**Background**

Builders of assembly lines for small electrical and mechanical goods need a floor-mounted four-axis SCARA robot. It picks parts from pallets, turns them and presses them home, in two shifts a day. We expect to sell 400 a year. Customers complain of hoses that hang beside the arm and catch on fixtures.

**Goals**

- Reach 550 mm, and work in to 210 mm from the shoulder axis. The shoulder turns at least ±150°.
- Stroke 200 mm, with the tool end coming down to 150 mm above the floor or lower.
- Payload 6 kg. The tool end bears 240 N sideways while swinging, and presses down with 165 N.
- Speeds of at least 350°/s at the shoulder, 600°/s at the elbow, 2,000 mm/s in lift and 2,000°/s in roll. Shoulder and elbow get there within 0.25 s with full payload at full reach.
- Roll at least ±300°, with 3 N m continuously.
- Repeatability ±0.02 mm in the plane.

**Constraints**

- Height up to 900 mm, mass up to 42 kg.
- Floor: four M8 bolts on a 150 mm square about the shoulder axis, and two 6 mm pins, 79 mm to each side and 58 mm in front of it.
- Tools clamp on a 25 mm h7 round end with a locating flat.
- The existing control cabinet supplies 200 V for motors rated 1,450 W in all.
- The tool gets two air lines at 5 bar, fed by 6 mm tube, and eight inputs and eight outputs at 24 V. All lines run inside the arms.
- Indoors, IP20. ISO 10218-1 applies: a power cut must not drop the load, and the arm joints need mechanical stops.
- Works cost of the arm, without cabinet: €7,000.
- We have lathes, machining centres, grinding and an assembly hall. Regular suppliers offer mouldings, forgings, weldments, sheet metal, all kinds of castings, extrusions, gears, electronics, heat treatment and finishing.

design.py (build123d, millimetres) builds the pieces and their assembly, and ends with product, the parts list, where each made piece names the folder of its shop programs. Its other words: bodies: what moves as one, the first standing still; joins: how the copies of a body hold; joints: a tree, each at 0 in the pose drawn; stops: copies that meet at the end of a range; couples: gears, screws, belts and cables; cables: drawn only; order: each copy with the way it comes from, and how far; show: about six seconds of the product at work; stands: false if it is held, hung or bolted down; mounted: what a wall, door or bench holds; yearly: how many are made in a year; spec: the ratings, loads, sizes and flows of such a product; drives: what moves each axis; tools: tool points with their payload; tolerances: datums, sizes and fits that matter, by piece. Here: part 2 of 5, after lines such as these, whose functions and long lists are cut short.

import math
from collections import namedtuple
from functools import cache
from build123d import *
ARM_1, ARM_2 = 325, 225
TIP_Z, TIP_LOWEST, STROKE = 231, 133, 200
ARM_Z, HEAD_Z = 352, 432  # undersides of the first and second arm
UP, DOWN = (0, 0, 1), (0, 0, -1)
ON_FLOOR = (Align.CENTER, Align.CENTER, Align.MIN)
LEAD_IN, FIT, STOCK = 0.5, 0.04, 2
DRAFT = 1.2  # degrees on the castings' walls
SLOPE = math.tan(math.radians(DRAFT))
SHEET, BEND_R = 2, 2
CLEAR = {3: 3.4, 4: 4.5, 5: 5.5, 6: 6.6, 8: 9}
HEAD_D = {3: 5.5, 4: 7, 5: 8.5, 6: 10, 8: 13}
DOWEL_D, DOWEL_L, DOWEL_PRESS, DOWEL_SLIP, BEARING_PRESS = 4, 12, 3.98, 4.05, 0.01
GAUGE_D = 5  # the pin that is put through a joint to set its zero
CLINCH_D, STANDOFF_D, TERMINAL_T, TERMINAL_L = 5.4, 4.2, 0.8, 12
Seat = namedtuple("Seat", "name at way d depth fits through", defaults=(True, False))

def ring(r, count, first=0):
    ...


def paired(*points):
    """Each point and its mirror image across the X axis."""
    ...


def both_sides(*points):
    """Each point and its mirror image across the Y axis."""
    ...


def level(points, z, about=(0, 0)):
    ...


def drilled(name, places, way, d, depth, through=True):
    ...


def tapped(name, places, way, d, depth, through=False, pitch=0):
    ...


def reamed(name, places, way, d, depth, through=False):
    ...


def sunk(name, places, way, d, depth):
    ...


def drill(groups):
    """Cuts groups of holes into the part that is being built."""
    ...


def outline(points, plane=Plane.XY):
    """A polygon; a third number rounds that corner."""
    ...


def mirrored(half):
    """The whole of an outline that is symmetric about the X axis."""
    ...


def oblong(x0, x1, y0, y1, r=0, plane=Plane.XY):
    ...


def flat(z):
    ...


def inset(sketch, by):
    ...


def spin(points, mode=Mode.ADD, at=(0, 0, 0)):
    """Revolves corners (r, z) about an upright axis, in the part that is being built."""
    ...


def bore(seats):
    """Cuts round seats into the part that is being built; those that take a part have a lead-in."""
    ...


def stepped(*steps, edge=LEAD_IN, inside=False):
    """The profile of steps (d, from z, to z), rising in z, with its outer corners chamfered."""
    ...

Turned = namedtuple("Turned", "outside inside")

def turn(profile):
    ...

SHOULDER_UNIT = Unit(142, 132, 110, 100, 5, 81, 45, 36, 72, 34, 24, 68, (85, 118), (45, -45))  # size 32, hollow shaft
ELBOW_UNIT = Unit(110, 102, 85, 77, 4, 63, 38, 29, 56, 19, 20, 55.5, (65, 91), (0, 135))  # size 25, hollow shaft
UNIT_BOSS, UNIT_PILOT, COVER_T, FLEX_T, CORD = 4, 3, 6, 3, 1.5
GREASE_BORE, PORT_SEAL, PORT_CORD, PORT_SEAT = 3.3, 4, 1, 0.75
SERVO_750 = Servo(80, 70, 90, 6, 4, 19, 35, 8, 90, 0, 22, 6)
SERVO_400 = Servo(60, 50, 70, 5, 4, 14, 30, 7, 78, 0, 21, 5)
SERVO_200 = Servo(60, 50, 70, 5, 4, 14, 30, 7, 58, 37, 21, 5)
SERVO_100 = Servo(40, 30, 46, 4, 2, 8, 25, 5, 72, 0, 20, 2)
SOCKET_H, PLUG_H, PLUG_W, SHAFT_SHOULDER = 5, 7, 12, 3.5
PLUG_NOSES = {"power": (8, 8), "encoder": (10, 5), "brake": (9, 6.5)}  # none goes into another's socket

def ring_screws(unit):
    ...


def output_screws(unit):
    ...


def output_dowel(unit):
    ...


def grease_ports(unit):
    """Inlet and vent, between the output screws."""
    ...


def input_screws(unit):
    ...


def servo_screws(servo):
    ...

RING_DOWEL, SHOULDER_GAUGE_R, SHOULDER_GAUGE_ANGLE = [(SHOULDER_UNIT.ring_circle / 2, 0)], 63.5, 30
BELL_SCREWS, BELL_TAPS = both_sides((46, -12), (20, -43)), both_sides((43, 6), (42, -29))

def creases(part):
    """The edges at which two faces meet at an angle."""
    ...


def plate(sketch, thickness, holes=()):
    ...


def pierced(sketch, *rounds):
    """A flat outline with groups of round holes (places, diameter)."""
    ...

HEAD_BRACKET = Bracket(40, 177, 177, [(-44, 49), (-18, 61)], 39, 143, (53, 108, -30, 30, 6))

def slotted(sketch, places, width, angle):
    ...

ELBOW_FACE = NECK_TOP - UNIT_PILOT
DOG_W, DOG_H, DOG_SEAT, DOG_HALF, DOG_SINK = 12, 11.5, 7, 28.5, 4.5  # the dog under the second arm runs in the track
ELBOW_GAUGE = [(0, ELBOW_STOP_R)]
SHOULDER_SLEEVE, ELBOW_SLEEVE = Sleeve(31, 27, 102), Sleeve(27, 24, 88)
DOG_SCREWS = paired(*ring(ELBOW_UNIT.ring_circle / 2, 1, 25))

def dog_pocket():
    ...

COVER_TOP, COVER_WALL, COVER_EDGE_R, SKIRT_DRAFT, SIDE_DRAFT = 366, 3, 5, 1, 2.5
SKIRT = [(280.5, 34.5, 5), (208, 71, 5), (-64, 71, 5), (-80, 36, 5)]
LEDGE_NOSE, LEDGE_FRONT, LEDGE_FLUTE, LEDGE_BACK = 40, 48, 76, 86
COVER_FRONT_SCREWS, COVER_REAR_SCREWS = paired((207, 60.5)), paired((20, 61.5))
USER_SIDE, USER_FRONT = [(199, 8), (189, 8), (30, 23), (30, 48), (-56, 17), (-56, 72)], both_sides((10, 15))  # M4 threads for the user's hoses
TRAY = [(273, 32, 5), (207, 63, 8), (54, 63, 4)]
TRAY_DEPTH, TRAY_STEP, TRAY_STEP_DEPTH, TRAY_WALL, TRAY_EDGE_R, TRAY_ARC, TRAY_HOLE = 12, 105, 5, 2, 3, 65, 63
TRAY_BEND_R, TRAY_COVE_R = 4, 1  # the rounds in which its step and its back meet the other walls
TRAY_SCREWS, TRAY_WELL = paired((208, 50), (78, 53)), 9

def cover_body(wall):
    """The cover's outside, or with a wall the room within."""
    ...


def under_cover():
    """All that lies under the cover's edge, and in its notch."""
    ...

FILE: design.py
COVER_HOLES = [
    drilled("screws in the front flutes", level(COVER_FRONT_SCREWS, LEDGE_FRONT), DOWN, CLEAR[4], COVER_WALL + 1),
    drilled("screws in the rear flutes", level(COVER_REAR_SCREWS, LEDGE_FLUTE), DOWN, CLEAR[4], COVER_WALL + 1),
    *[drilled("ways to the user's threads", [(x, side * SKIRT[1][1], z) for x, z in USER_SIDE], (0, -side, 0), CLEAR[4], 6) for side in (1, -1)],
    drilled("ways to the user's threads", [(SKIRT[0][0], y, z) for y, z in USER_FRONT], (-1, 0, 0), CLEAR[4], 6),
]


def make_head_cover():
    with BuildPart() as cover:
        add(cover_body(0))
        add(cover_body(COVER_WALL), mode=Mode.SUBTRACT)
        add(under_cover(), mode=Mode.SUBTRACT)
        drill(COVER_HOLES)
    return cover.part


def tray_plan():
    """Its back is hollowed round the elbow's neck."""
    with BuildSketch() as plan:
        add(outline(mirrored(TRAY)))
        Circle(TRAY_ARC, mode=Mode.SUBTRACT)
        fillet(plan.vertices().sort_by_distance((0, 0, 0))[:2], TRAY_BEND_R)
    return plan.sketch


def tray_body(wall):
    """The tray's outside, or with a wall the room within; its walls meet in rounds, and keep their thickness through them."""
    ridge, cove, floor, shelf = TRAY_BEND_R - wall, TRAY_COVE_R + wall, wall - TRAY_DEPTH, wall - TRAY_STEP_DEPTH
    with BuildPart() as body:
        extrude(Sketch([-inset(tray_plan(), wall).face()]), TRAY_DEPTH + 1, taper=3)
        side = [(0, 1), (0, shelf), (TRAY_STEP + wall, shelf, cove), (TRAY_STEP + wall + 0.3, floor, ridge), (300, floor), (300, 1)]
        extrude(outline(side, Plane.XZ), 80, both=True, mode=Mode.INTERSECT)
        fillet([edge for edge in creases(body) if edge.center().Z < -1], TRAY_EDGE_R - wall)
        for x, y in TRAY_SCREWS:
            r, foot = TRAY_WELL / 2 + wall, floor if x > TRAY_STEP else shelf
            top = (r, 1) if wall else (r, -TRAY_WALL, TRAY_COVE_R / 2)
            spin([(0, top[1]), top, (r - 0.04 * foot, foot, TRAY_COVE_R), (r + 2, foot), (r + 2, foot - 1), (0, foot - 1)], Mode.SUBTRACT, (x, y, 0))
    return body.part


def tray_holes():
    with BuildPart() as holes:
        for x, y in TRAY_SCREWS:
            spin([(0, 0), (CLEAR[4] / 2, 0), (CLEAR[4] / 2 + 0.1, -TRAY_WALL), (0, -TRAY_WALL)], at=(x, y, 0))
        spin([(0, TRAY_WALL - TRAY_DEPTH), (TRAY_HOLE / 2, TRAY_WALL - TRAY_DEPTH), (TRAY_HOLE / 2 + 0.1, -TRAY_DEPTH), (0, -TRAY_DEPTH)], at=(ARM_2, 0, 0))
    return holes.part


def make_belt_tray():
    with BuildPart() as tray:
        add(tray_body(0))
        add(tray_body(TRAY_WALL), mode=Mode.SUBTRACT)
        add(tray_holes(), mode=Mode.SUBTRACT)
    return tray.part


# ---------------------------------------------------------------- Toothed belt drives
Pulley, Keyed = namedtuple("Pulley", "teeth pitch bore hub_d hub_h"), namedtuple("Keyed", "shaft key")
TOOTH = {5: (3, 2, 1.14, 14, 12, 1.9), 3: (2, 1.2, 0.76, 9.8, 9, 1.3)}  # 5GT and 3GT: groove, depth, under the pitch line, face, belt, back; round-ended grooves
TIP_R = {5: 0.5, 3: 0.3}  # the teeth's rounded corners, over which the belt runs in
RIM_T, RIM_OVER, INPUT_PILOT = 1.5, 2.5, 5.5
SHOULDER_PULLEY, SHOULDER_PINION = Pulley(34, 5, SHOULDER_SLEEVE.d + 2, 53, 3), Pulley(34, 5, SERVO_750.shaft, 40, 13)
ELBOW_PULLEY, ELBOW_PINION = Pulley(32, 5, ELBOW_SLEEVE.d + 1, 46, 3), Pulley(32, 5, SERVO_400.shaft, 32, 9.5)
SCREW_PULLEY, LIFT_PINION = Pulley(40, 3, 10, 22, 2), Pulley(32, 3, SERVO_200.shaft, 30, 8)
ROLL_WHEEL, ROLL_PINION = Pulley(82, 3, 10, 22, 2), Pulley(20, 3, SERVO_100.shaft, 20, 7.7)  # both roll pinions have over 6 teeth in mesh
SPLINE_PULLEY, COUNTER_PINION = Pulley(52, 5, 26, 60, 2.5), Pulley(18, 5, 0, 0, 0)
LIFT_NOSE_D, LIFT_NOSE_L = 22, 8  # each pinion stops on its motor shaft's shoulder, with its hub or this nose, and so stands in line with its belt


def tip_d(pulley):
    return round(pulley.teeth * pulley.pitch / math.pi - TOOTH[pulley.pitch][2], 2)


def face_w(pulley):
    return TOOTH[pulley.pitch][3]


def pulley_steps(pulley):
    """Teeth from z = 0, then the flange that guides the belt on one side, then the hub."""
    face = face_w(pulley)
    steps = [(tip_d(pulley), 0, face), (round(tip_d(pulley) + 2 * RIM_OVER), face, face + RIM_T)]
    return steps + [(pulley.hub_d, face + RIM_T, face + RIM_T + pulley.hub_h)] * bool(pulley.hub_h)


def pulley_length(pulley):
    return pulley_steps(pulley)[-1][2]


def tooth_gap(pulley):
    """The radius at which a groove has its centre, and the angle from there at which the rounded corner meets the tip."""
    (groove, depth), corner = TOOTH[pulley.pitch][:2], TIP_R[pulley.pitch]
    root, under_tip = tip_d(pulley) / 2 - depth + groove / 2, tip_d(pulley) / 2 - corner
    return root, math.degrees(math.acos((root**2 + under_tip**2 - (groove / 2 + corner) ** 2) / (2 * root * under_tip)))


def cut_teeth(pulley):
    (root, angle), r, half, corner = tooth_gap(pulley), tip_d(pulley) / 2, TOOTH[pulley.pitch][0] / 2, TIP_R[pulley.pitch]
    way, centre = Vector(*ring(1, 1, angle)[0]), Vector(root, 0)
    flank = centre + (way * (r - corner) - centre).normalized() * half
    with BuildSketch() as gap:
        with BuildLine():
            TangentArc((root - half, 0), flank, tangent=(0, 1))
            RadiusArc(flank, way * r, -corner)
            Polyline(way * r, way * (r + 1), (r + 1, 0))
            mirror(about=Plane.XZ)
        make_face()
    with BuildSketch() as gaps:
        with PolarLocations(0, pulley.teeth):
            add(gap.sketch)
    extrude(gaps.sketch, face_w(pulley), dir=UP, mode=Mode.SUBTRACT)


def plain_profile(pulley):
    return Turned(stepped(*pulley_steps(pulley), edge=0.3), stepped((pulley.bore, 0, pulley_length(pulley)), inside=True))


def input_profile(pulley, unit):
    """It centres on the reducer's hollow input shaft."""
    length = pulley_length(pulley)
    return Turned(stepped(*pulley_steps(pulley), edge=0.3), stepped((pulley.bore, 0, length - INPUT_PILOT), (unit.shaft_d, length - INPUT_PILOT, length), edge=0.3, inside=True))


def input_holes(pulley, unit):
    return [drilled("screws to the input shaft", level(input_screws(unit), 0), UP, 3.2, pulley_length(pulley) - INPUT_PILOT)]


def key_top(servo):
    return servo.shaft / 2 + 0.4 * servo.key


def set_screw_z(pulley):
    return pulley_length(pulley) - pulley.hub_h / 2


def set_screw_holes(pulley):
    return [tapped("set screw", [(pulley.hub_d / 2, 0, set_screw_z(pulley))], (-1, 0, 0), 4, (pulley.hub_d - pulley.bore) / 2 + 1, True)]


def toothed(profile, pulley, holes=(), servo=None):
    with BuildPart() as part:
        turn(profile)
        cut_teeth(pulley)
        if servo:
            extrude(oblong(0, key_top(servo) + 0.2, -servo.key / 2, servo.key / 2), pulley_length(pulley), both=True, mode=Mode.SUBTRACT)
        drill(holes)
    return part.part


def make_shoulder_pulley():
    return toothed(input_profile(SHOULDER_PULLEY, SHOULDER_UNIT), SHOULDER_PULLEY, input_holes(SHOULDER_PULLEY, SHOULDER_UNIT))


def make_elbow_pulley():
    return toothed(input_profile(ELBOW_PULLEY, ELBOW_UNIT), ELBOW_PULLEY, input_holes(ELBOW_PULLEY, ELBOW_UNIT))


def make_shoulder_pinion():
    return toothed(plain_profile(SHOULDER_PINION), SHOULDER_PINION, set_screw_holes(SHOULDER_PINION), SERVO_750)


def make_elbow_pinion():
    return toothed(plain_profile(ELBOW_PINION), ELBOW_PINION, set_screw_holes(ELBOW_PINION), SERVO_400)


LIFT_PINION_PROFILE = Turned(stepped((LIFT_NOSE_D, -LIFT_NOSE_L, 0), *pulley_steps(LIFT_PINION), edge=0.3), stepped((LIFT_PINION.bore, -LIFT_NOSE_L, pulley_length(LIFT_PINION)), inside=True))


def make_lift_pinion():
    return toothed(LIFT_PINION_PROFILE, LIFT_PINION, set_screw_holes(LIFT_PINION), SERVO_200)


def make_roll_pinion():
    return toothed(plain_profile(ROLL_PINION), ROLL_PINION, set_screw_holes(ROLL_PINION), SERVO_100)


JOURNAL, KEY_L = Keyed(10, 3), 10  # of ball screw and countershaft, for a key DIN 6885 A
KEY_FLOOR = key_top(JOURNAL) - JOURNAL.key


def key_place(z):
    return Plane((KEY_FLOOR, 0, z), x_dir=UP, z_dir=(1, 0, 0)).location


def make_roll_wheel():
    return toothed(plain_profile(ROLL_WHEEL), ROLL_WHEEL, servo=JOURNAL)


def make_screw_pulley():
    return toothed(plain_profile(SCREW_PULLEY), SCREW_PULLEY, servo=JOURNAL)


def belt(one, other, distance):
    """A closed belt from a pulley at the origin to one along X; its teeth are left off."""
    width, back = TOOTH[one.pitch][4:]
    with BuildPart() as band:
        for more, mode in ((back, Mode.ADD), (0.02, Mode.SUBTRACT)):
            r0, r1 = tip_d(one) / 2 + more, tip_d(other) / 2 + more
            c = (r0 - r1) / distance
            s = math.sqrt(1 - c * c)
            a, b = (r0 * c, r0 * s), (distance + r1 * c, r1 * s)
            with BuildSketch():
                with BuildLine():
                    ThreePointArc(a, (-r0, 0), (a[0], -a[1]))
                    Line((a[0], -a[1]), (b[0], -b[1]))
                    ThreePointArc((b[0], -b[1]), (distance + r1, 0), b)
                    Line(b, a)
                make_face()
            extrude(amount=width / 2, both=True, mode=mode)
    return band.part


# ---------------------------------------------------------------- Second arm: frame and what it carries; but for shaft and collar
FRAME_GAP, FRAME_WALL, FRAME_PARTING, FRAME_BOSS_R, FRAME_BOSS_H, FRAME_HEEL_R = 5, 6.5, 30, 60, 4, 65
DECK, DECK_UNDER, WELL_FLOOR, HEEL_Z, REAR_WALL_TOP = 34, 24, 19, 9, 80
FRONT_POST, REAR_POST, PAD_TOP, POST_R = LEDGE_FRONT - COVER_WALL, LEDGE_FLUTE - COVER_WALL, 70, 7
ELBOW_OUTPUT = ELBOW_FACE + ARM_Z - HEAD_Z
ELBOW_SEAT = ELBOW_OUTPUT + ELBOW_UNIT.output_h
ELBOW_MOTOR, ROLL_MOTOR, COUNTER, SCREW_X, LIFT_MOTOR = (70, 0), (124, -37), (127.5, 16), 175, (110.5, 0)
MOTOR_PLATE_T, MOTOR_PLATE_END, MOTOR_PLATE_SLOTS = 5, 22, paired((-14, 39), (14, 39))
SHAFT_D, SHAFT_BORE, SHAFT_L, GROOVE_R, GROOVE_FROM = 25, 18, 420, 1.5, 84  # its end, 25 h7, takes the tool's split clamp
TOOL_FLAT, TOOL_FLAT_FROM, TOOL_FLAT_L = 1, 10, 10  # it clocks and secures the tool, and faces the elbow at the roll's zero
TOOL_SOCKET_L, TOOL_SOCKET_SCREW, TOOL_PINS = 32, 26, 4  # the socket in the shaft's end, its set screw, and the circle of its lines
COLLAR_D, COLLAR_H, COLLAR_FROM, COLLAR_SLIT = 40, 22, 55, 1.5
COLLAR_RECESS_D, COLLAR_RECESS = 32, 1.5  # the collar stands on a retaining ring, which takes the blow and keeps the lift's zero
NUT_D, NUT_LOW, NUT_L, NUT_SCREWS = 42, 11, 63, ring(17, 6, 30)  # ball spline nut
SUPPORT_D, SUPPORT_H, SUPPORT_FLANGE_D, SUPPORT_FLANGE_T, SUPPORT_SCREWS = 60, 20, 77, 6, ring(34.5, 6, 30)
SMALL_BEARING, COUNTER_BEARING = (10, 22, 6, 13.8), (10, 26, 8, 15.1)  # 6900 and 6000: bore, outside, width, inner ring
SCREW_BEARING, SHAFT_BEARING = (10, 26, 8, 15.5), (25, 42, 9, 30.5)  # 7000 and 7905
RACE_DEPTH = 0.7
SCREW_WAY, SHAFT_WAY = 21, 37  # in lips and caps, which touch the outer rings only
HOLDER_D, HOLDER_LOW, HOLDER_TOP, HOLDER_FLANGE, HOLDER_T = 32, 24, 68, (19, 26), 5
WAVE_PLAY, WAVE_W, WAVE_T, WAVE_GAP = 0.2, 2, 0.2, 1  # the wave washers under the floating bearings of countershaft and ball screw
PULLEY_SPACER_H, PROUD = 2.7, 0.3  # the matched pairs stand proud of their seats: caps and lock nuts clamp their rings together, which preloads them
HOLDER_SCREWS, HOLDER_PLAY = paired((-13.5, 19), (13.5, 19)), 1.25
COLUMN_BACK, COLUMN_FRONT, COLUMN_HALF, COLUMN_WEB, COLUMN_FLANGE, COLUMN_TOP = 148, 184, 39, 5, 10, 317
COLUMN_SCREWS, COLUMN_DOWELS, SPOT_FACE, COLUMN_BEVEL = [(155, 34), (153, -39), (172, 34), (162, -48)], [(163.5, 34), (153, -48)], 4, (10, 7)
COLUMN_HAUNCH = 7.5  # the corner between web and rail flange is filled, and takes a screw
TOP_PLATE_T, TOP_LIP, TOP_HALF, TOP_FRONT, TOP_BACK, TOP_FORK, TOP_STEP_X = 18, 2 + PROUD, 46, 194, 86, 32, 146
TOP_CAP_SCREWS, TOP_CAP_D = ring(17.5, 4, 45), 43
BALL_SCREW_D, BALL_LEAD, FOOT_BEARING_Z = 15, 30, 28
# Both buffers lie round the shaft. At full speed the lift, with payload, screw and rotor, brings 28 J; each buffer has 12 mm for that before metal meets.
BUFFER_D, BUFFER_BORE, BUFFER_SEAT, BUFFER_PRESS, OVERTRAVEL = 60, 46, 4, 0.6, 2
UPPER_BUFFER_D, UPPER_BUFFER_BORE, UPPER_BUFFER_H, UPPER_BUFFER_SEAT, UPPER_BUFFER_ROOM, UPPER_BUFFER_PROUD = 42, 28, 18, 3, 54, 4
BALL_NUT_D, BALL_NUT_L, BALL_FLANGE, BALL_NUT_SCREWS = 32, 35, (17, 26.5, 10), paired((-10.5, 18.5), (10.5, 18.5))
BALL_NUT_SINK, BALL_NUT_PLAY = 4.5, 0.4  # the nut centres itself on the screw before its flange is drawn up
CARRIAGE_T, CARRIAGE_TAIL, CARRIAGE_BACK, CARRIAGE_HALF = 14, 24.5, 157, 30
CARRIAGE_FRONT, CARRIAGE_TOE, CARRIAGE_TOE_T = ARM_2 + 24, 4, 4  # its toe covers the buffer, and stays under the cover's sloping brow
CARRIAGE_TOP, CARRIAGE_STEP, CARRIAGE_RECESS = 37, 196, 16  # it steps up from the ball nut to the shaft's bearings, and goes down over the spline nut
CARRIAGE_CAP_SCREWS, CARRIAGE_CAP_HALF = ring(25.5, 4, 45), 23
# The carriage's guide is a miniature profile rail of size 15, tapped from below, with one long block. It stands beside the ball screw, inside the column's flange
RAIL_X, RAIL_W, RAIL_H, RAIL_L, RAIL_PITCH, RAIL_TAPS, RAIL_TRACK, RAIL_BALL_R = 176, 15, 9.5, 295, 40, 7, 7, 1.2
RUNNER_W, RUNNER_H, RUNNER_UNDER, RUNNER_L, RUNNER_BODY, RUNNER_PITCH = 32, 16, 4, 60, 44, 25  # the block; its heights count from the rail's foot
RAIL_REBATE, RAIL_SINK, RAIL_PLAY, RAIL_GAP, RUNNER_ROOM = 3, 3, 0.25, 1.5, 12  # its seat in the column; the block's room in the top plate
CHEEK_T, CHEEK_H, CHEEK_LIP, CHEEK_PLAY = 3, 33, 2.5, 0.2  # the carriage's seat for the block, whose screws pass over and under the tail
RUNNER_Z, RAIL_Y = CARRIAGE_T / 2, -CARRIAGE_HALF - RUNNER_H
COLUMN_SIDE = RAIL_Y + RAIL_REBATE - COLUMN_FLANGE
RAIL_SCREWS = [RAIL_L / 2 + (k - (RAIL_TAPS - 1) / 2) * RAIL_PITCH for k in range(RAIL_TAPS)]  # heights over the deck
RUNNER_SCREWS = paired(*both_sides((RUNNER_PITCH / 2, RUNNER_PITCH / 2)))  # x, z from the block's middle
SHAFT_NUT_H, SHAFT_END = 10, 12 - PROUD
CARRIAGE_Z = TIP_Z - HEAD_Z + SHAFT_L - SHAFT_END - PROUD - CARRIAGE_TOP
BUFFER_Z = DECK + SUPPORT_FLANGE_T
BUFFER_H = CARRIAGE_Z - (TIP_Z - TIP_LOWEST) - OVERTRAVEL - BUFFER_Z
TOP_FACE = COLUMN_TOP + TOP_PLATE_T
RELEASE_BUTTON, BUTTON_D, FRAME_BACK, HEAD_EARTH = (0, 40), 10, SKIRT[-1][0] + FRAME_GAP, (220, -45)  # the button: y, z in the rear wall
# The tool lines roll in a loop between two sheets on the column, a trough. They are tied to its back and to a bracket on the carriage; the air lines step down to 4 mm before it.
LOOP_X, LOOP_Y, LOOP_Z, LOOP_R = 140, 46.5, 150, 47  # the loop's centre, which rises and falls by half the stroke, and its outside
LOOP_LINES = [(2, -2.1), (6, 0), (2, 2.1)]  # air, the lead, air: inward from the outside, and sideways; the lead bends at 8 diameters, the tubes at 11
TROUGH_W, TROUGH_LOW, TROUGH_KNEE, TROUGH_SHOULDER, TROUGH_TOP = 13, 50, 88, 210, 236
TROUGH_SCREWS, AIR_REDUCERS = [(COLUMN_DOWELS[0][0], z) for z in (47, 200)], [(68, 252), (68, 274)]  # x, z of their screws
LINE_BRACKET_SCREWS, LINE_BRACKET_FOOT = [(202, 10), (202, 22)], (208, 4, 28)  # x, z on the carriage; its foot's end, lower and upper edge
TIE_W, TIE_T, TIE_NECK, TIE_NOTCH, TROUGH_TIES, CARRIAGE_TIES = 3.6, 1.1, 9, 4, (217, 226), (33.5, 42.5)
REDUCER_D, REDUCER_LUG, REDUCER_IN, REDUCER_OUT = 12, 10, 16, 12
REAR_WALL = Plane((FRAME_BACK - FRAME_PARTING * SLOPE, 0, 0), x_dir=(0, 1, 0), z_dir=(1, 0, -SLOPE))  # the button sits square on the drafted face

def frame_plan(by=0, z=FRAME_PARTING):
    return flat(z) * inset(outline(mirrored([(x, y, 15) for x, y, r in SKIRT])), FRAME_GAP + by)


def post(at, top, foot, r=POST_R):
    grow = abs(top - foot) * 1.5 * SLOPE
    spin([(0, foot), (r + grow, foot), (r, top), (0, top)], at=(*at, 0))


ELBOW_PLATE_POSTS = [(ELBOW_MOTOR[0] + x, y) for x, y in MOTOR_PLATE_SLOTS]
BRACKET_POSTS, BRACKET_BOSSES = [paired(foot) for foot in HEAD_BRACKET.feet]


@cache
def frame_casting():
    """The second arm as cast: a deck between two walls, with a well for the elbow's reducer."""
    deck, wall_top = DECK + STOCK, REAR_POST + STOCK
    down = lambda sketch: Sketch([-sketch.face()])
    with BuildPart() as envelope:
        extrude(frame_plan(), REAR_WALL_TOP - FRAME_PARTING, taper=DRAFT)
        extrude(down(frame_plan()), FRAME_PARTING + FRAME_BOSS_H + STOCK, taper=DRAFT)
    with BuildPart() as frame:
        side = [(-90, HEEL_Z), (4, HEEL_Z), (16, -STOCK), (290, -STOCK), (290, deck), (160, deck), (94, wall_top), (-24, wall_top), (-30, REAR_WALL_TOP), (-90, REAR_WALL_TOP)]
        extrude(outline(side, Plane.XZ), 80, both=True)
        spin([(0, HEEL_Z + 2), (FRAME_HEEL_R - 0.3, HEEL_Z + 2), (FRAME_HEEL_R - 1, -STOCK), (FRAME_BOSS_R + 3, -STOCK), (FRAME_BOSS_R + 2, -FRAME_BOSS_H - STOCK), (0, -FRAME_BOSS_H - STOCK)])
        with BuildPart(mode=Mode.SUBTRACT) as tub:
            extrude(frame_plan(FRAME_WALL + 1, WELL_FLOOR), 70, taper=-DRAFT)
            with BuildPart(mode=Mode.SUBTRACT):
                extrude(oblong(18, 300, -80, 80, plane=flat(0)), deck, taper=2)
                spin([(0, -1), (56.5, -1), (58, 40), (0, 40)], Mode.SUBTRACT)
            fillet(tub.faces().sort_by(Axis.Z)[0].edges(), 2)
        spin([(0, ELBOW_SEAT + STOCK), (52, ELBOW_SEAT + STOCK), (53, WELL_FLOOR + 1), (0, WELL_FLOOR + 1)], Mode.SUBTRACT)
        spin([(0, -10), (42, -10), (41, ELBOW_SEAT + STOCK + 1), (0, ELBOW_SEAT + STOCK + 1)], Mode.SUBTRACT)
        with BuildPart(mode=Mode.SUBTRACT) as bay:
            extrude(frame_plan(FRAME_WALL - 0.5, -STOCK - 1) & oblong(TRAY_ARC + 1, 300, -80, 80, plane=flat(-STOCK - 1)), DECK_UNDER + STOCK + 1, taper=1.5)
            fillet(bay.faces().sort_by(Axis.Z)[-1].edges(), 3)
        for x, y in TRAY_SCREWS:
            post((x, y), -STOCK, DECK_UNDER + 1, 5.5)
            extrude(down(oblong(x - 5.5, x + 5.5, y, y * 1.3, plane=flat(DECK_UNDER + 1))), DECK_UNDER + 1 + STOCK, taper=1.5)
        for at in COVER_FRONT_SCREWS:
            post(at, FRONT_POST + STOCK, DECK)
        for at in COVER_REAR_SCREWS:
            post(at, wall_top, WELL_FLOOR - 1, 5)
        for x, y in ELBOW_PLATE_POSTS:
            post((x, y), PAD_TOP + STOCK, DECK, 6)
            extrude(oblong(x - 4, x + 4, y, y * 1.7, plane=flat(DECK)), PAD_TOP - 4 - DECK, taper=1.5)
        for x, y in BRACKET_POSTS:
            post((x, y), wall_top, WELL_FLOOR - 1, 6)
            extrude(oblong(x - 25, x, y - 4.5, y + 4.5, plane=flat(WELL_FLOOR - 1)), PAD_TOP - 3 - WELL_FLOOR, taper=1.5)
        for at in BRACKET_BOSSES:
            post(at, wall_top, WELL_FLOOR - 1, 4.5)
        add(envelope.part, mode=Mode.INTERSECT)
    return frame.part


def frame_lands():
    """The faces that are milled on top of the frame: (height, outline)."""
    patch = lambda x, y, dx, dy: oblong(x - dx, x + dx, y - dy, y + dy, 6.5)
    return [(DECK, oblong(99, 292, -52, 52, 11)), (DECK, Pos(*ROLL_MOTOR) * oblong(-27, 27, -21, 21, 11)), (DECK, oblong(COLUMN_BACK - 10, COLUMN_FRONT + 10, COLUMN_SIDE - 2, -CARRIAGE_HALF, 11)),
            *[(FRONT_POST, patch(x, y, 10, 10)) for x, y in COVER_FRONT_SCREWS], *[(REAR_POST, patch(x - 4, y + math.copysign(2, y), 43, 11)) for x, y in COVER_REAR_SCREWS],
            *[(PAD_TOP, patch(*ELBOW_MOTOR[:1], y, 24, 9)) for x, y in MOTOR_PLATE_SLOTS[:2]], *[(REAR_POST, patch(x, y, 8, 8)) for x, y in BRACKET_POSTS]]


FRAME_SEATS = [
    Seat("elbow reducer", (0, 0, WELL_FLOOR), DOWN, ELBOW_UNIT.ring_d, WELL_FLOOR - ELBOW_SEAT),
    Seat("way for its output", (0, 0, ELBOW_SEAT), DOWN, ELBOW_UNIT.output_d + 3, ELBOW_SEAT + FRAME_BOSS_H, False, True),
    Seat("spline nut support", (ARM_2, 0, DECK), DOWN, SUPPORT_D, DECK - DECK_UNDER, through=True),
    Seat("roll motor pilot", (*ROLL_MOTOR, DECK), DOWN, SERVO_100.pilot, DECK - DECK_UNDER, through=True),
    Seat("way for the countershaft holder", (*COUNTER, DECK), DOWN, HOLDER_D + 3, DECK - DECK_UNDER, False, True),
    Seat("ball screw's floating bearing", (SCREW_X, 0, DECK), DOWN, SMALL_BEARING[1] + FIT / 2, DECK - FOOT_BEARING_Z + WAVE_GAP),
]
in_rear_wall = lambda *places: ([tuple(REAR_WALL.from_local_coords(at)) for at in places], tuple(REAR_WALL.z_dir))
ROLL_MOTOR_SCREWS = [(ROLL_MOTOR[0] + x, ROLL_MOTOR[1] + y) for x, y in servo_screws(SERVO_100)]
FRAME_HOLES = [
    tapped("elbow reducer screws", level(ring_screws(ELBOW_UNIT), -FRAME_BOSS_H), UP, 4, ELBOW_SEAT + FRAME_BOSS_H, True),
    tapped("spline nut support screws", level(SUPPORT_SCREWS, DECK, (ARM_2, 0)), DOWN, 4, DECK - DECK_UNDER, True),
    tapped("roll motor screws", level(ROLL_MOTOR_SCREWS, DECK), DOWN, 4, DECK - DECK_UNDER, True),
    tapped("countershaft holder screws", level(HOLDER_SCREWS, DECK, COUNTER), DOWN, 4, DECK - DECK_UNDER, True),
    tapped("earth screw", level([HEAD_EARTH], DECK), DOWN, 4, DECK - DECK_UNDER, True),
    drilled("column screws", level(COLUMN_SCREWS, DECK), DOWN, CLEAR[5], DECK - DECK_UNDER),
    reamed("column dowels", level(COLUMN_DOWELS, DECK), DOWN, DOWEL_SLIP, DECK - DECK_UNDER, True),
    tapped("elbow motor plate screws", level(ELBOW_PLATE_POSTS, PAD_TOP), DOWN, 5, 12),
    tapped("harness bracket screws", level(BRACKET_POSTS + BRACKET_BOSSES, REAR_POST), DOWN, 4, 9.5),
    tapped("cover screws, front", level(COVER_FRONT_SCREWS, FRONT_POST), DOWN, 4, 9),
    tapped("cover screws, rear", level(COVER_REAR_SCREWS, REAR_POST), DOWN, 4, 9),
    sunk("column screw heads", level(COLUMN_SCREWS, DECK_UNDER), UP, 10, SPOT_FACE),
    tapped("tray screws", level(TRAY_SCREWS, 0), UP, 4, 9.5),
    tapped("elbow stop screws", level(DOG_SCREWS, -FRAME_BOSS_H), UP, 5, ELBOW_SEAT + FRAME_BOSS_H, True),
    reamed("gauge pin", level(ELBOW_GAUGE, -FRAME_BOSS_H), UP, GAUGE_D, 8),
    *[tapped("user's threads", [(x, side * (SKIRT[1][1] - FRAME_GAP), z) for x, z in USER_SIDE], (0, -side, 0), 4, 10) for side in (1, -1)],
    tapped("user's threads", [(SKIRT[0][0] - FRAME_GAP, y, z) for y, z in USER_FRONT], (-1, 0, 0), 4, 10),
    tapped("brake release button", *in_rear_wall(RELEASE_BUTTON), BUTTON_D, 10, True, 0.75),
]


def make_second_arm():
    with BuildPart() as frame:
        add(frame_casting())
        spin([(0, -FRAME_BOSS_H), (FRAME_BOSS_R, -FRAME_BOSS_H), (FRAME_BOSS_R, 0), (300, 0), (300, -20), (0, -20)], Mode.SUBTRACT)
        for z, land in frame_lands():
            extrude(flat(z) * land, 3 * STOCK, mode=Mode.SUBTRACT)
        extrude(flat(-FRAME_BOSS_H) * dog_pocket(), DOG_SEAT, mode=Mode.SUBTRACT)
        bore(FRAME_SEATS)
        drill(FRAME_HOLES)
    return frame.part


MOTOR_PLATE_HOLES = [tapped("motor screws", level(servo_screws(SERVO_400), MOTOR_PLATE_T), DOWN, 5, MOTOR_PLATE_T, True)]


def motor_plate_blank():
    half = SERVO_400.side / 2 + 2
    edge = outline(mirrored([(half, half - 2, 6), (MOTOR_PLATE_END, TOP_HALF + 1, 6), (-MOTOR_PLATE_END, TOP_HALF + 1, 6), (-half, half - 2, 6)]))
    return slotted(pierced(edge, ([(0, 0)], SERVO_400.pilot + 0.3)), MOTOR_PLATE_SLOTS, CLEAR[5], 0)


def make_motor_plate():
    return plate(motor_plate_blank(), MOTOR_PLATE_T, MOTOR_PLATE_HOLES)


COLUMN_H = COLUMN_TOP - DECK
COLUMN_SECTION = [(COLUMN_BACK + COLUMN_WEB, COLUMN_HALF - COLUMN_FLANGE, 3), (COLUMN_FRONT, COLUMN_HALF - COLUMN_FLANGE, 1), (COLUMN_FRONT, COLUMN_HALF - COLUMN_BEVEL[1], 1),
                  (COLUMN_FRONT - COLUMN_BEVEL[0], COLUMN_HALF, 1), (COLUMN_BACK, COLUMN_HALF, 1), (COLUMN_BACK, COLUMN_SIDE, 1), (COLUMN_FRONT, COLUMN_SIDE, 1), (COLUMN_FRONT, RAIL_Y + RAIL_REBATE, 1),
                  (COLUMN_BACK + COLUMN_FLANGE, RAIL_Y + RAIL_REBATE, 1), (COLUMN_BACK + COLUMN_FLANGE, RAIL_Y + RAIL_REBATE + COLUMN_HAUNCH, 3),
                  (COLUMN_BACK + COLUMN_WEB, RAIL_Y + RAIL_REBATE + COLUMN_HAUNCH + COLUMN_FLANGE - COLUMN_WEB, 3)]
RAIL_SHOULDER = RAIL_X - RAIL_W / 2 - RAIL_PLAY
COLUMN_ENDS = ((0, UP), (COLUMN_H, DOWN))
COLUMN_HOLES = [*[tapped("screws", level(COLUMN_SCREWS, z), way, 5, 14) for z, way in COLUMN_ENDS], *[reamed("dowels", level(COLUMN_DOWELS, z), way, DOWEL_PRESS, 7) for z, way in COLUMN_ENDS]]
COLUMN_SIDE_HOLES = [tapped("loop guide", [(x, COLUMN_HALF, z - DECK) for x, z in TROUGH_SCREWS], (0, -1, 0), 4, COLUMN_FLANGE, True)]
COLUMN_RAIL_SCREWS = [(RAIL_X, COLUMN_SIDE, z) for z in RAIL_SCREWS]
COLUMN_RAIL_HOLES = [drilled("rail screws", COLUMN_RAIL_SCREWS, (0, 1, 0), CLEAR[4], RAIL_Y - COLUMN_SIDE), sunk("their heads", COLUMN_RAIL_SCREWS, (0, 1, 0), 8, RAIL_SINK)]


def make_column():
    with BuildPart() as column:
        extrude(outline(COLUMN_SECTION), COLUMN_H)
        extrude(oblong(RAIL_SHOULDER, COLUMN_FRONT + 1, RAIL_Y, 0), COLUMN_H, mode=Mode.SUBTRACT)
        drill(COLUMN_HOLES + COLUMN_SIDE_HOLES + COLUMN_RAIL_HOLES)
    return column.part


def top_plate_outline():
    """On the rail's side an ear takes the column's screws, and the rail's end passes in front of it."""
    half = [(TOP_FRONT, 20, 6), (COLUMN_FRONT - COLUMN_BEVEL[0], COLUMN_HALF + 1, 6), (TOP_STEP_X, TOP_HALF), (TOP_BACK, TOP_HALF, 3), (TOP_BACK, TOP_FORK, 3), (TOP_STEP_X - 3, TOP_FORK, 7)]
    front, corners = RAIL_X - RAIL_W / 2 - RAIL_GAP, mirrored(half)
    ear = [(TOP_STEP_X - 10, -TOP_HALF, 7), (TOP_STEP_X - 3, COLUMN_SIDE, 3), (front, COLUMN_SIDE, 3), (front, -CARRIAGE_HALF, 7)]
    return outline(corners[:-3] + ear + corners[-1:])


def runner_room():
    """The pocket under the top plate, into which the rail's block rises while the upper buffer gives."""
    half = RUNNER_W / 2 + RAIL_GAP
    return oblong(RAIL_X - half, RAIL_X + half, RAIL_Y + RUNNER_UNDER - RAIL_GAP, RAIL_GAP - CARRIAGE_HALF, 3.5)


TOP_STEP = TOP_PLATE_T - MOTOR_PLATE_T
TOP_PLATE_HOLES = [
    drilled("column screws", level(COLUMN_SCREWS, TOP_PLATE_T), DOWN, CLEAR[5], TOP_PLATE_T),
    reamed("column dowels", level(COLUMN_DOWELS, TOP_PLATE_T), DOWN, DOWEL_SLIP, TOP_PLATE_T, True),
    tapped("bearing cap screws", level(TOP_CAP_SCREWS, TOP_PLATE_T, (SCREW_X, 0)), DOWN, 3, 7.5),
    tapped("motor plate screws", level(MOTOR_PLATE_SLOTS, TOP_STEP, LIFT_MOTOR), DOWN, 5, TOP_STEP, True),
]
TOP_PLATE_SEATS = [
    Seat("ball screw bearings", (SCREW_X, 0, TOP_PLATE_T), DOWN, SCREW_BEARING[1], TOP_PLATE_T - TOP_LIP),
    Seat("way for the screw", (SCREW_X, 0, TOP_LIP), DOWN, SCREW_WAY, TOP_LIP, False, True),
]


def make_top_plate():
    with BuildPart() as top:
        extrude(top_plate_outline(), TOP_PLATE_T)
        extrude(oblong(0, TOP_STEP_X, -60, 60, plane=flat(TOP_STEP)), MOTOR_PLATE_T, mode=Mode.SUBTRACT)
        extrude(runner_room(), RUNNER_ROOM, mode=Mode.SUBTRACT)
        bore(TOP_PLATE_SEATS)
        drill(TOP_PLATE_HOLES)
    return top.part


def screw_cap_blank():
    return pierced(Sketch() + Circle(TOP_CAP_D / 2), ([(0, 0)], SCREW_WAY), (TOP_CAP_SCREWS, CLEAR[3]))


def make_screw_bearing_cap():
    return plate(screw_cap_blank(), SHEET)


def carriage_cap_blank():
    edge = oblong(-CARRIAGE_CAP_HALF, CARRIAGE_CAP_HALF, -CARRIAGE_CAP_HALF, CARRIAGE_CAP_HALF, 6)
    return pierced(edge, ([(0, 0)], SHAFT_WAY), (CARRIAGE_CAP_SCREWS, CLEAR[3]))


def make_carriage_cap():
    return plate(carriage_cap_blank(), SHEET)


CHEEK_IN, CHEEK_OUT, CHEEK_LOW, CHEEK_TOP = CHEEK_T - CARRIAGE_HALF, -CARRIAGE_HALF - CHEEK_LIP, RUNNER_Z - CHEEK_H / 2, RUNNER_Z + CHEEK_H / 2
RUNNER_SEAT = (RAIL_X - RUNNER_W / 2 - CHEEK_PLAY, RAIL_X + RUNNER_W / 2)  # the block's datum side bears on the front lip


def carriage_outline():
    toe = CARRIAGE_FRONT + CARRIAGE_TOE
    return outline([(toe, CARRIAGE_HALF, 24), (CARRIAGE_STEP - 2, CARRIAGE_HALF, 9), (COLUMN_FRONT + 2, CARRIAGE_TAIL, 9), (CARRIAGE_BACK, CARRIAGE_TAIL, 4),
                    (CARRIAGE_BACK, CHEEK_OUT, 1), (CARRIAGE_STEP + 3, CHEEK_OUT, 9), (CARRIAGE_STEP + 10, -CARRIAGE_HALF, 9), (toe, -CARRIAGE_HALF, 24)])


def flange_room():
    """The step on which the ball nut's flange lies, beside the cheek."""
    return oblong(CARRIAGE_BACK - 6, CARRIAGE_STEP, CHEEK_IN, CARRIAGE_HALF + 6, 4.5)


CARRIAGE_LIP = CARRIAGE_TOP + PROUD - 2 * SHAFT_BEARING[2]
CARRIAGE_SEATS = [
    Seat("shaft bearings", (ARM_2, 0, CARRIAGE_TOP), DOWN, SHAFT_BEARING[1], CARRIAGE_TOP - CARRIAGE_LIP),
    Seat("way for the shaft", (ARM_2, 0, CARRIAGE_LIP), DOWN, SHAFT_WAY, CARRIAGE_LIP - CARRIAGE_RECESS, False, True),
    Seat("ball nut", (SCREW_X, 0, CARRIAGE_T), DOWN, BALL_NUT_D + BALL_NUT_PLAY, CARRIAGE_T, through=True),
]
NUT_ROOM = Seat("room for the spline nut", (ARM_2, 0, 0), UP, NUT_D + 2, CARRIAGE_RECESS, False)
CARRIAGE_HOLES = [
    tapped("ball nut screws", level(BALL_NUT_SCREWS, CARRIAGE_T, (SCREW_X, 0)), DOWN, 4, CARRIAGE_T, True),
    tapped("bearing cap screws", level(CARRIAGE_CAP_SCREWS, CARRIAGE_TOP, (ARM_2, 0)), DOWN, 3, 7.5),
    tapped("line bracket", [(x, CARRIAGE_HALF, z) for x, z in LINE_BRACKET_SCREWS], (0, -1, 0), 4, 9.5),
]
CHEEK_SCREWS = [(RAIL_X + x, RUNNER_Z + z) for x, z in RUNNER_SCREWS]
CHEEK_HOLES = [drilled("rail block screws", [(x, -CARRIAGE_HALF, z) for x, z in CHEEK_SCREWS], (0, 1, 0), CLEAR[3], CHEEK_T)]


def make_carriage():
    """The rail's block on its cheek guides it, and relieves the ball nut of side loads and of most of the offset's moment. It lands on its buffer right under the shaft's bearings."""
    with BuildPart() as carriage:
        extrude(carriage_outline(), CARRIAGE_TOP)
        extrude(carriage_outline() & oblong(0, CARRIAGE_STEP, -40, CHEEK_IN), -CHEEK_LOW, dir=DOWN)
        extrude(oblong(0, CARRIAGE_STEP, -40, 40, plane=flat(CHEEK_TOP)), CARRIAGE_TOP, mode=Mode.SUBTRACT)
        extrude(flat(CARRIAGE_T) * flange_room(), CARRIAGE_TOP, mode=Mode.SUBTRACT)
        extrude(oblong(*RUNNER_SEAT, -40, -CARRIAGE_HALF, plane=flat(CHEEK_LOW)), CHEEK_H, mode=Mode.SUBTRACT)
        extrude(oblong(CARRIAGE_FRONT, 300, -40, 40, plane=flat(CARRIAGE_TOE_T)), CARRIAGE_TOP, mode=Mode.SUBTRACT)
        bore([*CARRIAGE_SEATS, NUT_ROOM])
        drill(CARRIAGE_HOLES + CHEEK_HOLES)
    return carriage.part


TONGUE_X, TONGUE_HALF = LOOP_X + LOOP_R, TIE_NECK / 2 + 1
TROUGH_BACK, TROUGH_IN, TROUGH_OUT = LOOP_X - LOOP_R - SHEET, COLUMN_HALF + SHEET, COLUMN_HALF + SHEET + TROUGH_W


def tongue(foot, ties):
    """The strip (y, z) that the tool lines are tied to, notched for each tie."""
    with BuildSketch() as strip:
        add(oblong(LOOP_Y - TONGUE_HALF, LOOP_Y + TONGUE_HALF, foot, ties[-1] + 5))
        with Locations(*[(LOOP_Y + side * TONGUE_HALF, z) for side in (1, -1) for z in ties]):
            Rectangle(2 * TONGUE_HALF - TIE_NECK, TIE_NOTCH, mode=Mode.SUBTRACT)
    return strip.sketch


def make_line_bracket():
    (end, low, high), edge = LINE_BRACKET_FOOT, LOOP_Y + TONGUE_HALF
    with BuildPart() as bracket:
        section = [(end, CARRIAGE_HALF), (TONGUE_X, CARRIAGE_HALF, BEND_R + SHEET), (TONGUE_X, edge), (TONGUE_X + SHEET, edge), (TONGUE_X + SHEET, CARRIAGE_HALF + SHEET, BEND_R), (end, CARRIAGE_HALF + SHEET)]
        extrude(outline(section, flat(low)), high - low)
        extrude(Plane.YZ.offset(TONGUE_X) * tongue(high, CARRIAGE_TIES), SHEET, dir=(1, 0, 0))
        drill([drilled("screws", [(x, CARRIAGE_HALF, z) for x, z in LINE_BRACKET_SCREWS], (0, 1, 0), CLEAR[4], SHEET)])
    return bracket.part


def trough_wall(back, front, *top):
    """A side (x, z) of the trough: its heel clears the elbow's motor plate, and its toe takes the lower screw."""
    x, z = TROUGH_SCREWS[0]
    corners = [(back, TROUGH_SHOULDER), (back, TROUGH_KNEE), (LOOP_X - 13, TROUGH_LOW, 20), (COLUMN_BACK, TROUGH_LOW, 5), (x - 7, z - 8, 5), (front, z - 8, 6), (front, TROUGH_TOP, 6), *top]
    return pierced(outline(corners), (TROUGH_SCREWS, CLEAR[4]))


def guide_plate_blank():
    """It lies on the column's flank, and reaches round the ties to the air reducers."""
    back, (x, low), (_, high) = TROUGH_BACK + BEND_R + SHEET, *AIR_REDUCERS
    ear = [(back + 40, TROUGH_TOP, 10), (x + 10, high + 9, 8), (x - 9, high + 9, 6), (x - 9, low - 9, 6), (back + 12, TROUGH_TOP - 3, 4), (back + 12, TROUGH_SHOULDER, 4)]
    return trough_wall(back, COLUMN_FRONT - COLUMN_BEVEL[0], *ear)


GUIDE_PLATE_HOLES = [drilled("clinch nuts for the air reducers", level(AIR_REDUCERS, 0), UP, CLINCH_D, SHEET)]


def make_guide_plate():
    return plate(guide_plate_blank(), SHEET, GUIDE_PLATE_HOLES)


def loop_guide_wall():
    back = TROUGH_BACK + BEND_R + SHEET
    return trough_wall(back, TONGUE_X - 1, (back + 25, TROUGH_TOP, 6), (back + 15, TROUGH_SHOULDER, 6))


def make_loop_guide():
    """The trough's outer wall, on two spacers; its flange is the back, along which the loop unrolls."""
    back, outer, edge = TROUGH_BACK + BEND_R + SHEET, TROUGH_OUT + SHEET, LOOP_Y - TONGUE_HALF
    with BuildPart() as guide:
        extrude(Plane.XZ.offset(-outer) * loop_guide_wall(), SHEET, dir=(0, -1, 0))
        section = [(back + 1, outer), (TROUGH_BACK, outer, BEND_R + SHEET), (TROUGH_BACK, edge), (TROUGH_BACK + SHEET, edge), (TROUGH_BACK + SHEET, TROUGH_OUT, BEND_R), (back + 1, TROUGH_OUT)]
        extrude(outline(section, flat(TROUGH_KNEE)), TROUGH_SHOULDER - TROUGH_KNEE)
        extrude(Plane.YZ.offset(TROUGH_BACK) * tongue(TROUGH_SHOULDER, TROUGH_TIES), SHEET, dir=(1, 0, 0))
    return guide.part


HOLDER_H, HOLDER_SEAT, HOLDER_BORE, HOLDER_WAY = HOLDER_TOP - HOLDER_LOW, DECK - HOLDER_LOW, COUNTER_BEARING[1] - BEARING_PRESS, 21.5
HOLDER_FLOAT = HOLDER_H - COUNTER_BEARING[2] - WAVE_GAP  # the lower bearing is pressed in; the upper one slides, on its wave washer
HOLDER = Turned(stepped((HOLDER_D, 0, HOLDER_SEAT), (60, HOLDER_SEAT, HOLDER_SEAT + HOLDER_T), (HOLDER_D, HOLDER_SEAT + HOLDER_T, HOLDER_H)),
                stepped((HOLDER_BORE, 0, COUNTER_BEARING[2]), (HOLDER_WAY, COUNTER_BEARING[2], HOLDER_FLOAT), (COUNTER_BEARING[1] + FIT / 2, HOLDER_FLOAT, HOLDER_H), edge=0.3, inside=True))
HOLDER_HOLES = [drilled("screws, with play to tension both belts", level(HOLDER_SCREWS, HOLDER_SEAT + HOLDER_T), DOWN, 4 + 2 * HOLDER_PLAY, HOLDER_T)]


def holder_outline():
    return oblong(-HOLDER_FLANGE[0], HOLDER_FLANGE[0], -HOLDER_FLANGE[1], HOLDER_FLANGE[1], 7)


def make_counter_holder():
    with BuildPart() as holder:
        turn(HOLDER)
        extrude(holder_outline(), HOLDER_H, mode=Mode.INTERSECT)
        drill(HOLDER_HOLES)
    return holder.part


COUNTER_LOW, LOCK_NUT_H = -7.5, 5
WHEEL_LOW = COUNTER_LOW + pulley_length(COUNTER_PINION)
COUNTER_NECK, COUNTER_END = HOLDER_TOP - COUNTER_LOW - 0.5, HOLDER_TOP - COUNTER_LOW + 9
COUNTER_SHOULDER = WHEEL_LOW - COUNTER_LOW
COUNTER_KEY_Z = COUNTER_SHOULDER + pulley_length(ROLL_WHEEL) / 2
COUNTERSHAFT = Turned(stepped(*pulley_steps(COUNTER_PINION), (JOURNAL.shaft, COUNTER_SHOULDER, COUNTER_END), edge=0.4), [])


def make_countershaft():
    """Its lock nut draws wheel, spacers and both inner rings against the pinion's flange."""
    with BuildPart() as shaft:
        turn(COUNTERSHAFT)
        cut_teeth(COUNTER_PINION)
        add(key_place(COUNTER_KEY_Z) * make_key(), mode=Mode.SUBTRACT)
    return shaft.part


SPACER_D, SPACER_BORE = 13.5, JOURNAL.shaft + 0.1  # they touch the bearings' inner rings only
BEARING_SPACER = Turned(stepped((SPACER_D, 0, HOLDER_H - 2 * COUNTER_BEARING[2]), edge=0.2), stepped((SPACER_BORE, 0, HOLDER_H - 2 * COUNTER_BEARING[2]), edge=0.2, inside=True))
PULLEY_SPACER = Turned(stepped((SPACER_D, 0, PULLEY_SPACER_H), edge=0.2), stepped((SPACER_BORE, 0, PULLEY_SPACER_H), edge=0.2, inside=True))


def make_bearing_spacer():
    with BuildPart() as spacer:
        turn(BEARING_SPACER)
    return spacer.part


def make_pulley_spacer():
    with BuildPart() as spacer:
        turn(PULLEY_SPACER)
    return spacer.part


SPLINE_TEETH_TOP, NUT_PILOT, NUT_PILOT_D = 7, 3, 48
SPLINE_BACK = SPLINE_TEETH_TOP - NUT_LOW  # the face that bears on the nut
SPLINE_LENGTH = pulley_length(SPLINE_PULLEY)
SPLINE_RECESS, SPLINE_SINK = SPLINE_LENGTH + UPPER_BUFFER_PROUD - UPPER_BUFFER_H, 3.5
SPLINE_GRIP = SPLINE_RECESS + UPPER_BUFFER_SEAT  # beyond its seat the buffer has room to bulge
SPLINE = Turned(stepped((NUT_PILOT_D, SPLINE_BACK - NUT_PILOT + 0.5, 0), *pulley_steps(SPLINE_PULLEY), edge=0.3),
                stepped((NUT_D, SPLINE_BACK - NUT_PILOT + 0.5, SPLINE_BACK), (SPLINE_PULLEY.bore, SPLINE_BACK, SPLINE_RECESS), (UPPER_BUFFER_D - BUFFER_PRESS, SPLINE_RECESS, SPLINE_GRIP),
                        (UPPER_BUFFER_ROOM, SPLINE_GRIP, SPLINE_LENGTH), edge=0.3, inside=True))
SPLINE_HOLES = [drilled("screws to the spline nut", level(NUT_SCREWS, SPLINE_RECESS), DOWN, CLEAR[3], SPLINE_RECESS - SPLINE_BACK), sunk("their heads", level(NUT_SCREWS, SPLINE_RECESS), DOWN, 6, SPLINE_SINK)]


def make_spline_pulley():
    return toothed(SPLINE, SPLINE_PULLEY, SPLINE_HOLES)


COLLAR = Turned(stepped((COLLAR_D, 0, COLLAR_H), edge=1), stepped((COLLAR_RECESS_D, 0, COLLAR_RECESS), (SHAFT_D, COLLAR_RECESS, COLLAR_H), edge=0.2, inside=True))
COLLAR_SEAT, COLLAR_REACH, COLLAR_NOTCH = 4, 13, 6
collar_screws = lambda y: [((COLLAR_D + SHAFT_D) / 4, y, COLLAR_H * k / 4) for k in (1, 3)]
COLLAR_HOLES = [drilled("ways for the screws", collar_screws(COLLAR_SEAT), (0, -1, 0), 3.2, COLLAR_SEAT - COLLAR_SLIT / 2, False),
                tapped("clamp screws", collar_screws(-COLLAR_SLIT / 2), (0, -1, 0), 3, COLLAR_REACH, True)]


def make_stop_collar():
    with BuildPart() as collar:
        turn(COLLAR)
        extrude(oblong(0, COLLAR_D, -COLLAR_SLIT / 2, COLLAR_SLIT / 2), COLLAR_H, mode=Mode.SUBTRACT)
        with BuildSketch(Plane.XZ.offset(-COLLAR_SEAT)):
            with Locations(*[(x + COLLAR_NOTCH / 2, z) for x, y, z in collar_screws(0)]):
                SlotCenterToCenter(COLLAR_NOTCH, COLLAR_NOTCH)
        extrude(amount=-COLLAR_D, mode=Mode.SUBTRACT)
        drill(COLLAR_HOLES)
    return collar.part


# ---------------------------------------------------------------- Bought units: catalogue sizes outside, their insides
def tube(outside, inside, z0, z1):
    spin([(inside / 2, z0), (outside / 2, z0), (outside / 2, z1), (inside / 2, z1)])


def groove(bore, z, way):
    spin([(bore / 2 - 0.3, z), (bore / 2 + CORD + 0.3, z), (bore / 2 + CORD + 0.3, z + way * 1.15), (bore / 2 - 0.3, z + way * 1.15)], Mode.SUBTRACT)


def race(unit, gap):
    """The vee of the crossed rollers."""
    z, r = unit.output_h + (unit.ring_h - COVER_T - FLEX_T) / 2, unit.output_d / 2 + gap
    return [(r, z - 3), (r + 3, z), (r, z + 3)]

def unit_output_holes(unit):
    return [tapped("output screws", level(output_screws(unit), 0), UP, unit.m, 12), drilled("dowel", level(output_dowel(unit), 0), UP, DOWEL_D, DOWEL_L / 2)]


def unit_grease_holes(unit):
    """Each port has a seat for its O-ring, and turns inward into the gearing."""
    ports, inward = grease_ports(unit), (unit.output_circle - unit.flex_d) / 2 + 4
    return [sunk("port seals", level(ports, 0), UP, PORT_SEAL + 2 * PORT_CORD + 0.1, PORT_SEAT), drilled("ports", level(ports, 0), UP, GREASE_BORE, 8),
            *[drilled("way in", [(x, y, 5.5)], (-x, -y, 0), 3, inward) for x, y in ports]]


def unit_input_holes(unit):
    return [tapped("pulley screws", level(input_screws(unit), unit.length), DOWN, 3, 7)]


def unit_cover_holes(unit):
    return [tapped("bell screws", level([(x, -y) for x, y in BELL_SCREWS], unit.output_h + unit.ring_h), DOWN, 5, COVER_T, True)] * (unit is SHOULDER_UNIT)


def ring_holes(unit):
    return [drilled("ring screws", level(ring_screws(unit), unit.output_h), UP, CLEAR[unit.m], unit.ring_h)]


@cache
def make_circular_spline(unit):
    r, top = unit.output_d / 2 - FIT / 2, unit.output_h + unit.ring_h - COVER_T - FLEX_T
    with BuildPart() as spline:
        spin([(unit.shaft_d / 2 + 0.03, 0), (r - LEAD_IN, 0), (r, LEAD_IN), *race(unit, -FIT / 2), (r, top - 0.3), (unit.flex_d / 2 + 0.1, top - 0.3), (unit.flex_d / 2 + 0.1, 6), (unit.shaft_d / 2 + 0.03, 6)])
        groove(unit.seals[0], 0, 1)
        drill(unit_output_holes(unit) + unit_grease_holes(unit))
    return spline.part


@cache
def make_output_bearing(unit):
    r, z0, z1 = unit.ring_d / 2 - FIT / 2, unit.output_h, unit.output_h + unit.ring_h - COVER_T - FLEX_T
    with BuildPart() as bearing:
        spin([(unit.output_d / 2 + 0.02, z0), (r - LEAD_IN, z0), (r, z0 + LEAD_IN), (r, z1), (unit.output_d / 2 + 0.02, z1), *race(unit, 0.02)[::-1]])
        groove(unit.seals[1], z0, 1)
        drill(ring_holes(unit) + [drilled("dowel", level(RING_DOWEL, z0), UP, DOWEL_D, DOWEL_L / 2)] * (unit is SHOULDER_UNIT))
    return bearing.part


@cache
def make_flexspline(unit):
    r, z = unit.flex_d / 2, unit.output_h + unit.ring_h - COVER_T - FLEX_T
    with BuildPart() as flex:
        spin([(r - 1, 7), (r, 7), (r, z), (unit.ring_d / 2 - 0.2, z), (unit.ring_d / 2 - 0.2, z + FLEX_T), (unit.output_d / 2 + 2, z + FLEX_T), (unit.output_d / 2 + 2, z + 1), (r - 1, z + 1)])
        drill(ring_holes(unit))
    return flex.part


@cache
def make_input_cover(unit):
    z = unit.output_h + unit.ring_h
    with BuildPart() as cover:
        turn(Turned(stepped((unit.ring_d - 0.4, z - COVER_T, z), (unit.boss_d - FIT, z, z + UNIT_BOSS)), [(unit.shaft_d / 2 + 0.03, z - COVER_T), (unit.shaft_d / 2 + 0.03, z + UNIT_BOSS)]))
        drill(ring_holes(unit) + unit_cover_holes(unit))
    return cover.part


@cache
def make_wave_generator(unit):
    shoulder = unit.output_h + unit.ring_h - COVER_T - 0.1
    with BuildPart() as generator:
        steps = (unit.shaft_d - FIT / 2, 0.5, 6.1), (unit.shaft_d + 6, 6.1, 8), (unit.flex_d - 2.2, 8, 19), (unit.shaft_d + 6, 19, shoulder), (unit.shaft_d - FIT / 2, shoulder, unit.length)
        turn(Turned(stepped(*steps, edge=0.3), [(unit.bore / 2, 0.5), (unit.bore / 2, unit.length)]))
        drill(unit_input_holes(unit))
    return generator.part


def sockets(servo):
    """Where the power, brake and encoder plugs sit on a motor's +X side: (y, z)."""
    apart = PLUG_W + 0.5 if servo.brake else 5.5
    return {"power": (apart, -servo.flange - 14), "encoder": (-apart, -servo.stator - servo.brake - servo.encoder / 2), **({"brake": (0, -servo.stator - servo.brake / 2)} if servo.brake else {})}


def plug_nose(plane, which, more=0):
    """Keyed by its size and one cut corner."""
    x, y = [side / 2 + more for side in PLUG_NOSES[which]]
    return outline([(-x, -y), (x, -y), (x, y - 2), (x - 2, y), (-x, y)], plane)


def socket_plane(servo, which):
    return Plane((servo.side / 2 + SOCKET_H, *sockets(servo)[which]), x_dir=(0, 1, 0), z_dir=(1, 0, 0))


def motor_section(servo, z0, z1, which):
    half, relief = servo.side / 2, servo.circle / 2 * math.sqrt(0.5) - HEAD_D[servo.m] / 2 - 1
    corner = [(half, relief), (relief + 2, relief), (relief, relief + 2), (relief, half)]
    extrude(outline(mirrored(corner + [(-x, y) for x, y in corner[::-1]]), flat(z0)), z1 - z0)
    plane = socket_plane(servo, which)
    extrude(oblong(-PLUG_W / 2, PLUG_W / 2, -PLUG_W / 2, PLUG_W / 2, 1, plane), -SOCKET_H - 1)
    extrude(plug_nose(plane, which), -SOCKET_H, mode=Mode.SUBTRACT)


@cache
def make_motor_stator(servo):
    half = servo.side / 2
    with BuildPart() as stator:
        extrude(oblong(-half, half, -half, half, 3), -servo.flange)
        spin([(0, 0), (servo.pilot / 2 - FIT / 2, 0), (servo.pilot / 2 - FIT / 2, 2.2), (servo.pilot / 2 - 0.4, 2.5), (0, 2.5)])
        motor_section(servo, -servo.stator, -servo.flange, "power")
        spin([(0, 2.5), (servo.shaft / 2 + 1.52, 2.5), (servo.shaft / 2 + 1.52, -12), (half / 2 + 0.5, -12), (half / 2 + 0.5, 10 - servo.stator), (servo.shaft / 2 + 0.02, 10 - servo.stator),
              (servo.shaft / 2 + 0.02, -servo.stator), (0, -servo.stator)], Mode.SUBTRACT)
        drill([drilled("flange", level(servo_screws(servo), 0), DOWN, CLEAR[servo.m], servo.flange)])
    return stator.part


@cache
def make_motor_rotor(servo):
    tail = -servo.stator - servo.brake - servo.encoder / 2
    with BuildPart() as rotor:
        steps = (servo.shaft - 0.01, tail, 10.1 - servo.stator), (servo.side / 2, 10.1 - servo.stator, -12.1), (servo.shaft + 3, -12.1, SHAFT_SHOULDER), (servo.shaft - 0.01, SHAFT_SHOULDER, servo.shaft_l)
        turn(Turned(stepped(*steps, edge=0.3), []))
        extrude(oblong(0, key_top(servo), 0.01 - servo.key / 2, servo.key / 2 - 0.01, plane=flat(5)), servo.shaft_l - 6)
    return rotor.part


@cache
def make_motor_brake(servo):
    with BuildPart() as brake:
        motor_section(servo, -servo.stator - servo.brake, -servo.stator, "brake")
        Cylinder(servo.shaft / 2 + 0.02, 400, mode=Mode.SUBTRACT)
    return brake.part


@cache
def make_encoder(servo):
    z = -servo.stator - servo.brake
    with BuildPart() as encoder:
        motor_section(servo, z - servo.encoder, z, "encoder")
        with Locations((0, 0, z)):
            Cylinder(servo.shaft / 2 + 0.5, servo.encoder + 1, mode=Mode.SUBTRACT)
    return encoder.part


@cache
def make_motor_plug(which):
    with BuildPart() as plug:
        extrude(oblong(-PLUG_W / 2, PLUG_W / 2, -PLUG_W / 2, PLUG_W / 2, 1.5), PLUG_H)
        extrude(plug_nose(Plane.XY, which, 0.02), 0.5 - SOCKET_H)
    return plug.part


SHAFT_RING_Z = SHAFT_L - SHAFT_END - 2 * SHAFT_BEARING[2]
RING_T, RING_GROOVE = 1.2, 23.9
SHAFT_RINGS = [SHAFT_RING_Z - RING_T, COLLAR_FROM + COLLAR_RECESS - RING_T]  # under the bearings and under the collar
SHAFT_HOLES = [tapped("tool socket's set screw", [(-SHAFT_D / 2, 0, TOOL_SOCKET_SCREW)], (1, 0, 0), 4, (SHAFT_D - SHAFT_BORE) / 2 + 0.5, True)]


def make_spline_shaft():
    """The ball grooves run out through the top end, under bearings and thread, so that the nut slides on from there."""
    with BuildPart() as shaft:
        turn(Turned(stepped((SHAFT_D - 0.01, 0, SHAFT_L), edge=0.8), stepped((SHAFT_BORE, 0, SHAFT_L), inside=True)))
        for z in SHAFT_RINGS:
            revolve(oblong(RING_GROOVE / 2, SHAFT_D, z, z + RING_T + 0.05, plane=Plane.XZ), Axis.Z, mode=Mode.SUBTRACT)
        with Locations(*level(ring(SHAFT_D / 2 + 0.5, 4, 45), GROOVE_FROM)):
            Cylinder(GROOVE_R, SHAFT_L, align=ON_FLOOR, mode=Mode.SUBTRACT)
        extrude(oblong(-SHAFT_D, TOOL_FLAT - SHAFT_D / 2, -SHAFT_D, SHAFT_D, plane=flat(TOOL_FLAT_FROM)), TOOL_FLAT_L, mode=Mode.SUBTRACT)
        drill(SHAFT_HOLES)
    return shaft.part


SPLINE_NUT_HOLES = [tapped("pulley screws", level(NUT_SCREWS, 0), UP, 3, 9)]
SUPPORT_VEE = DECK - NUT_LOW - 7
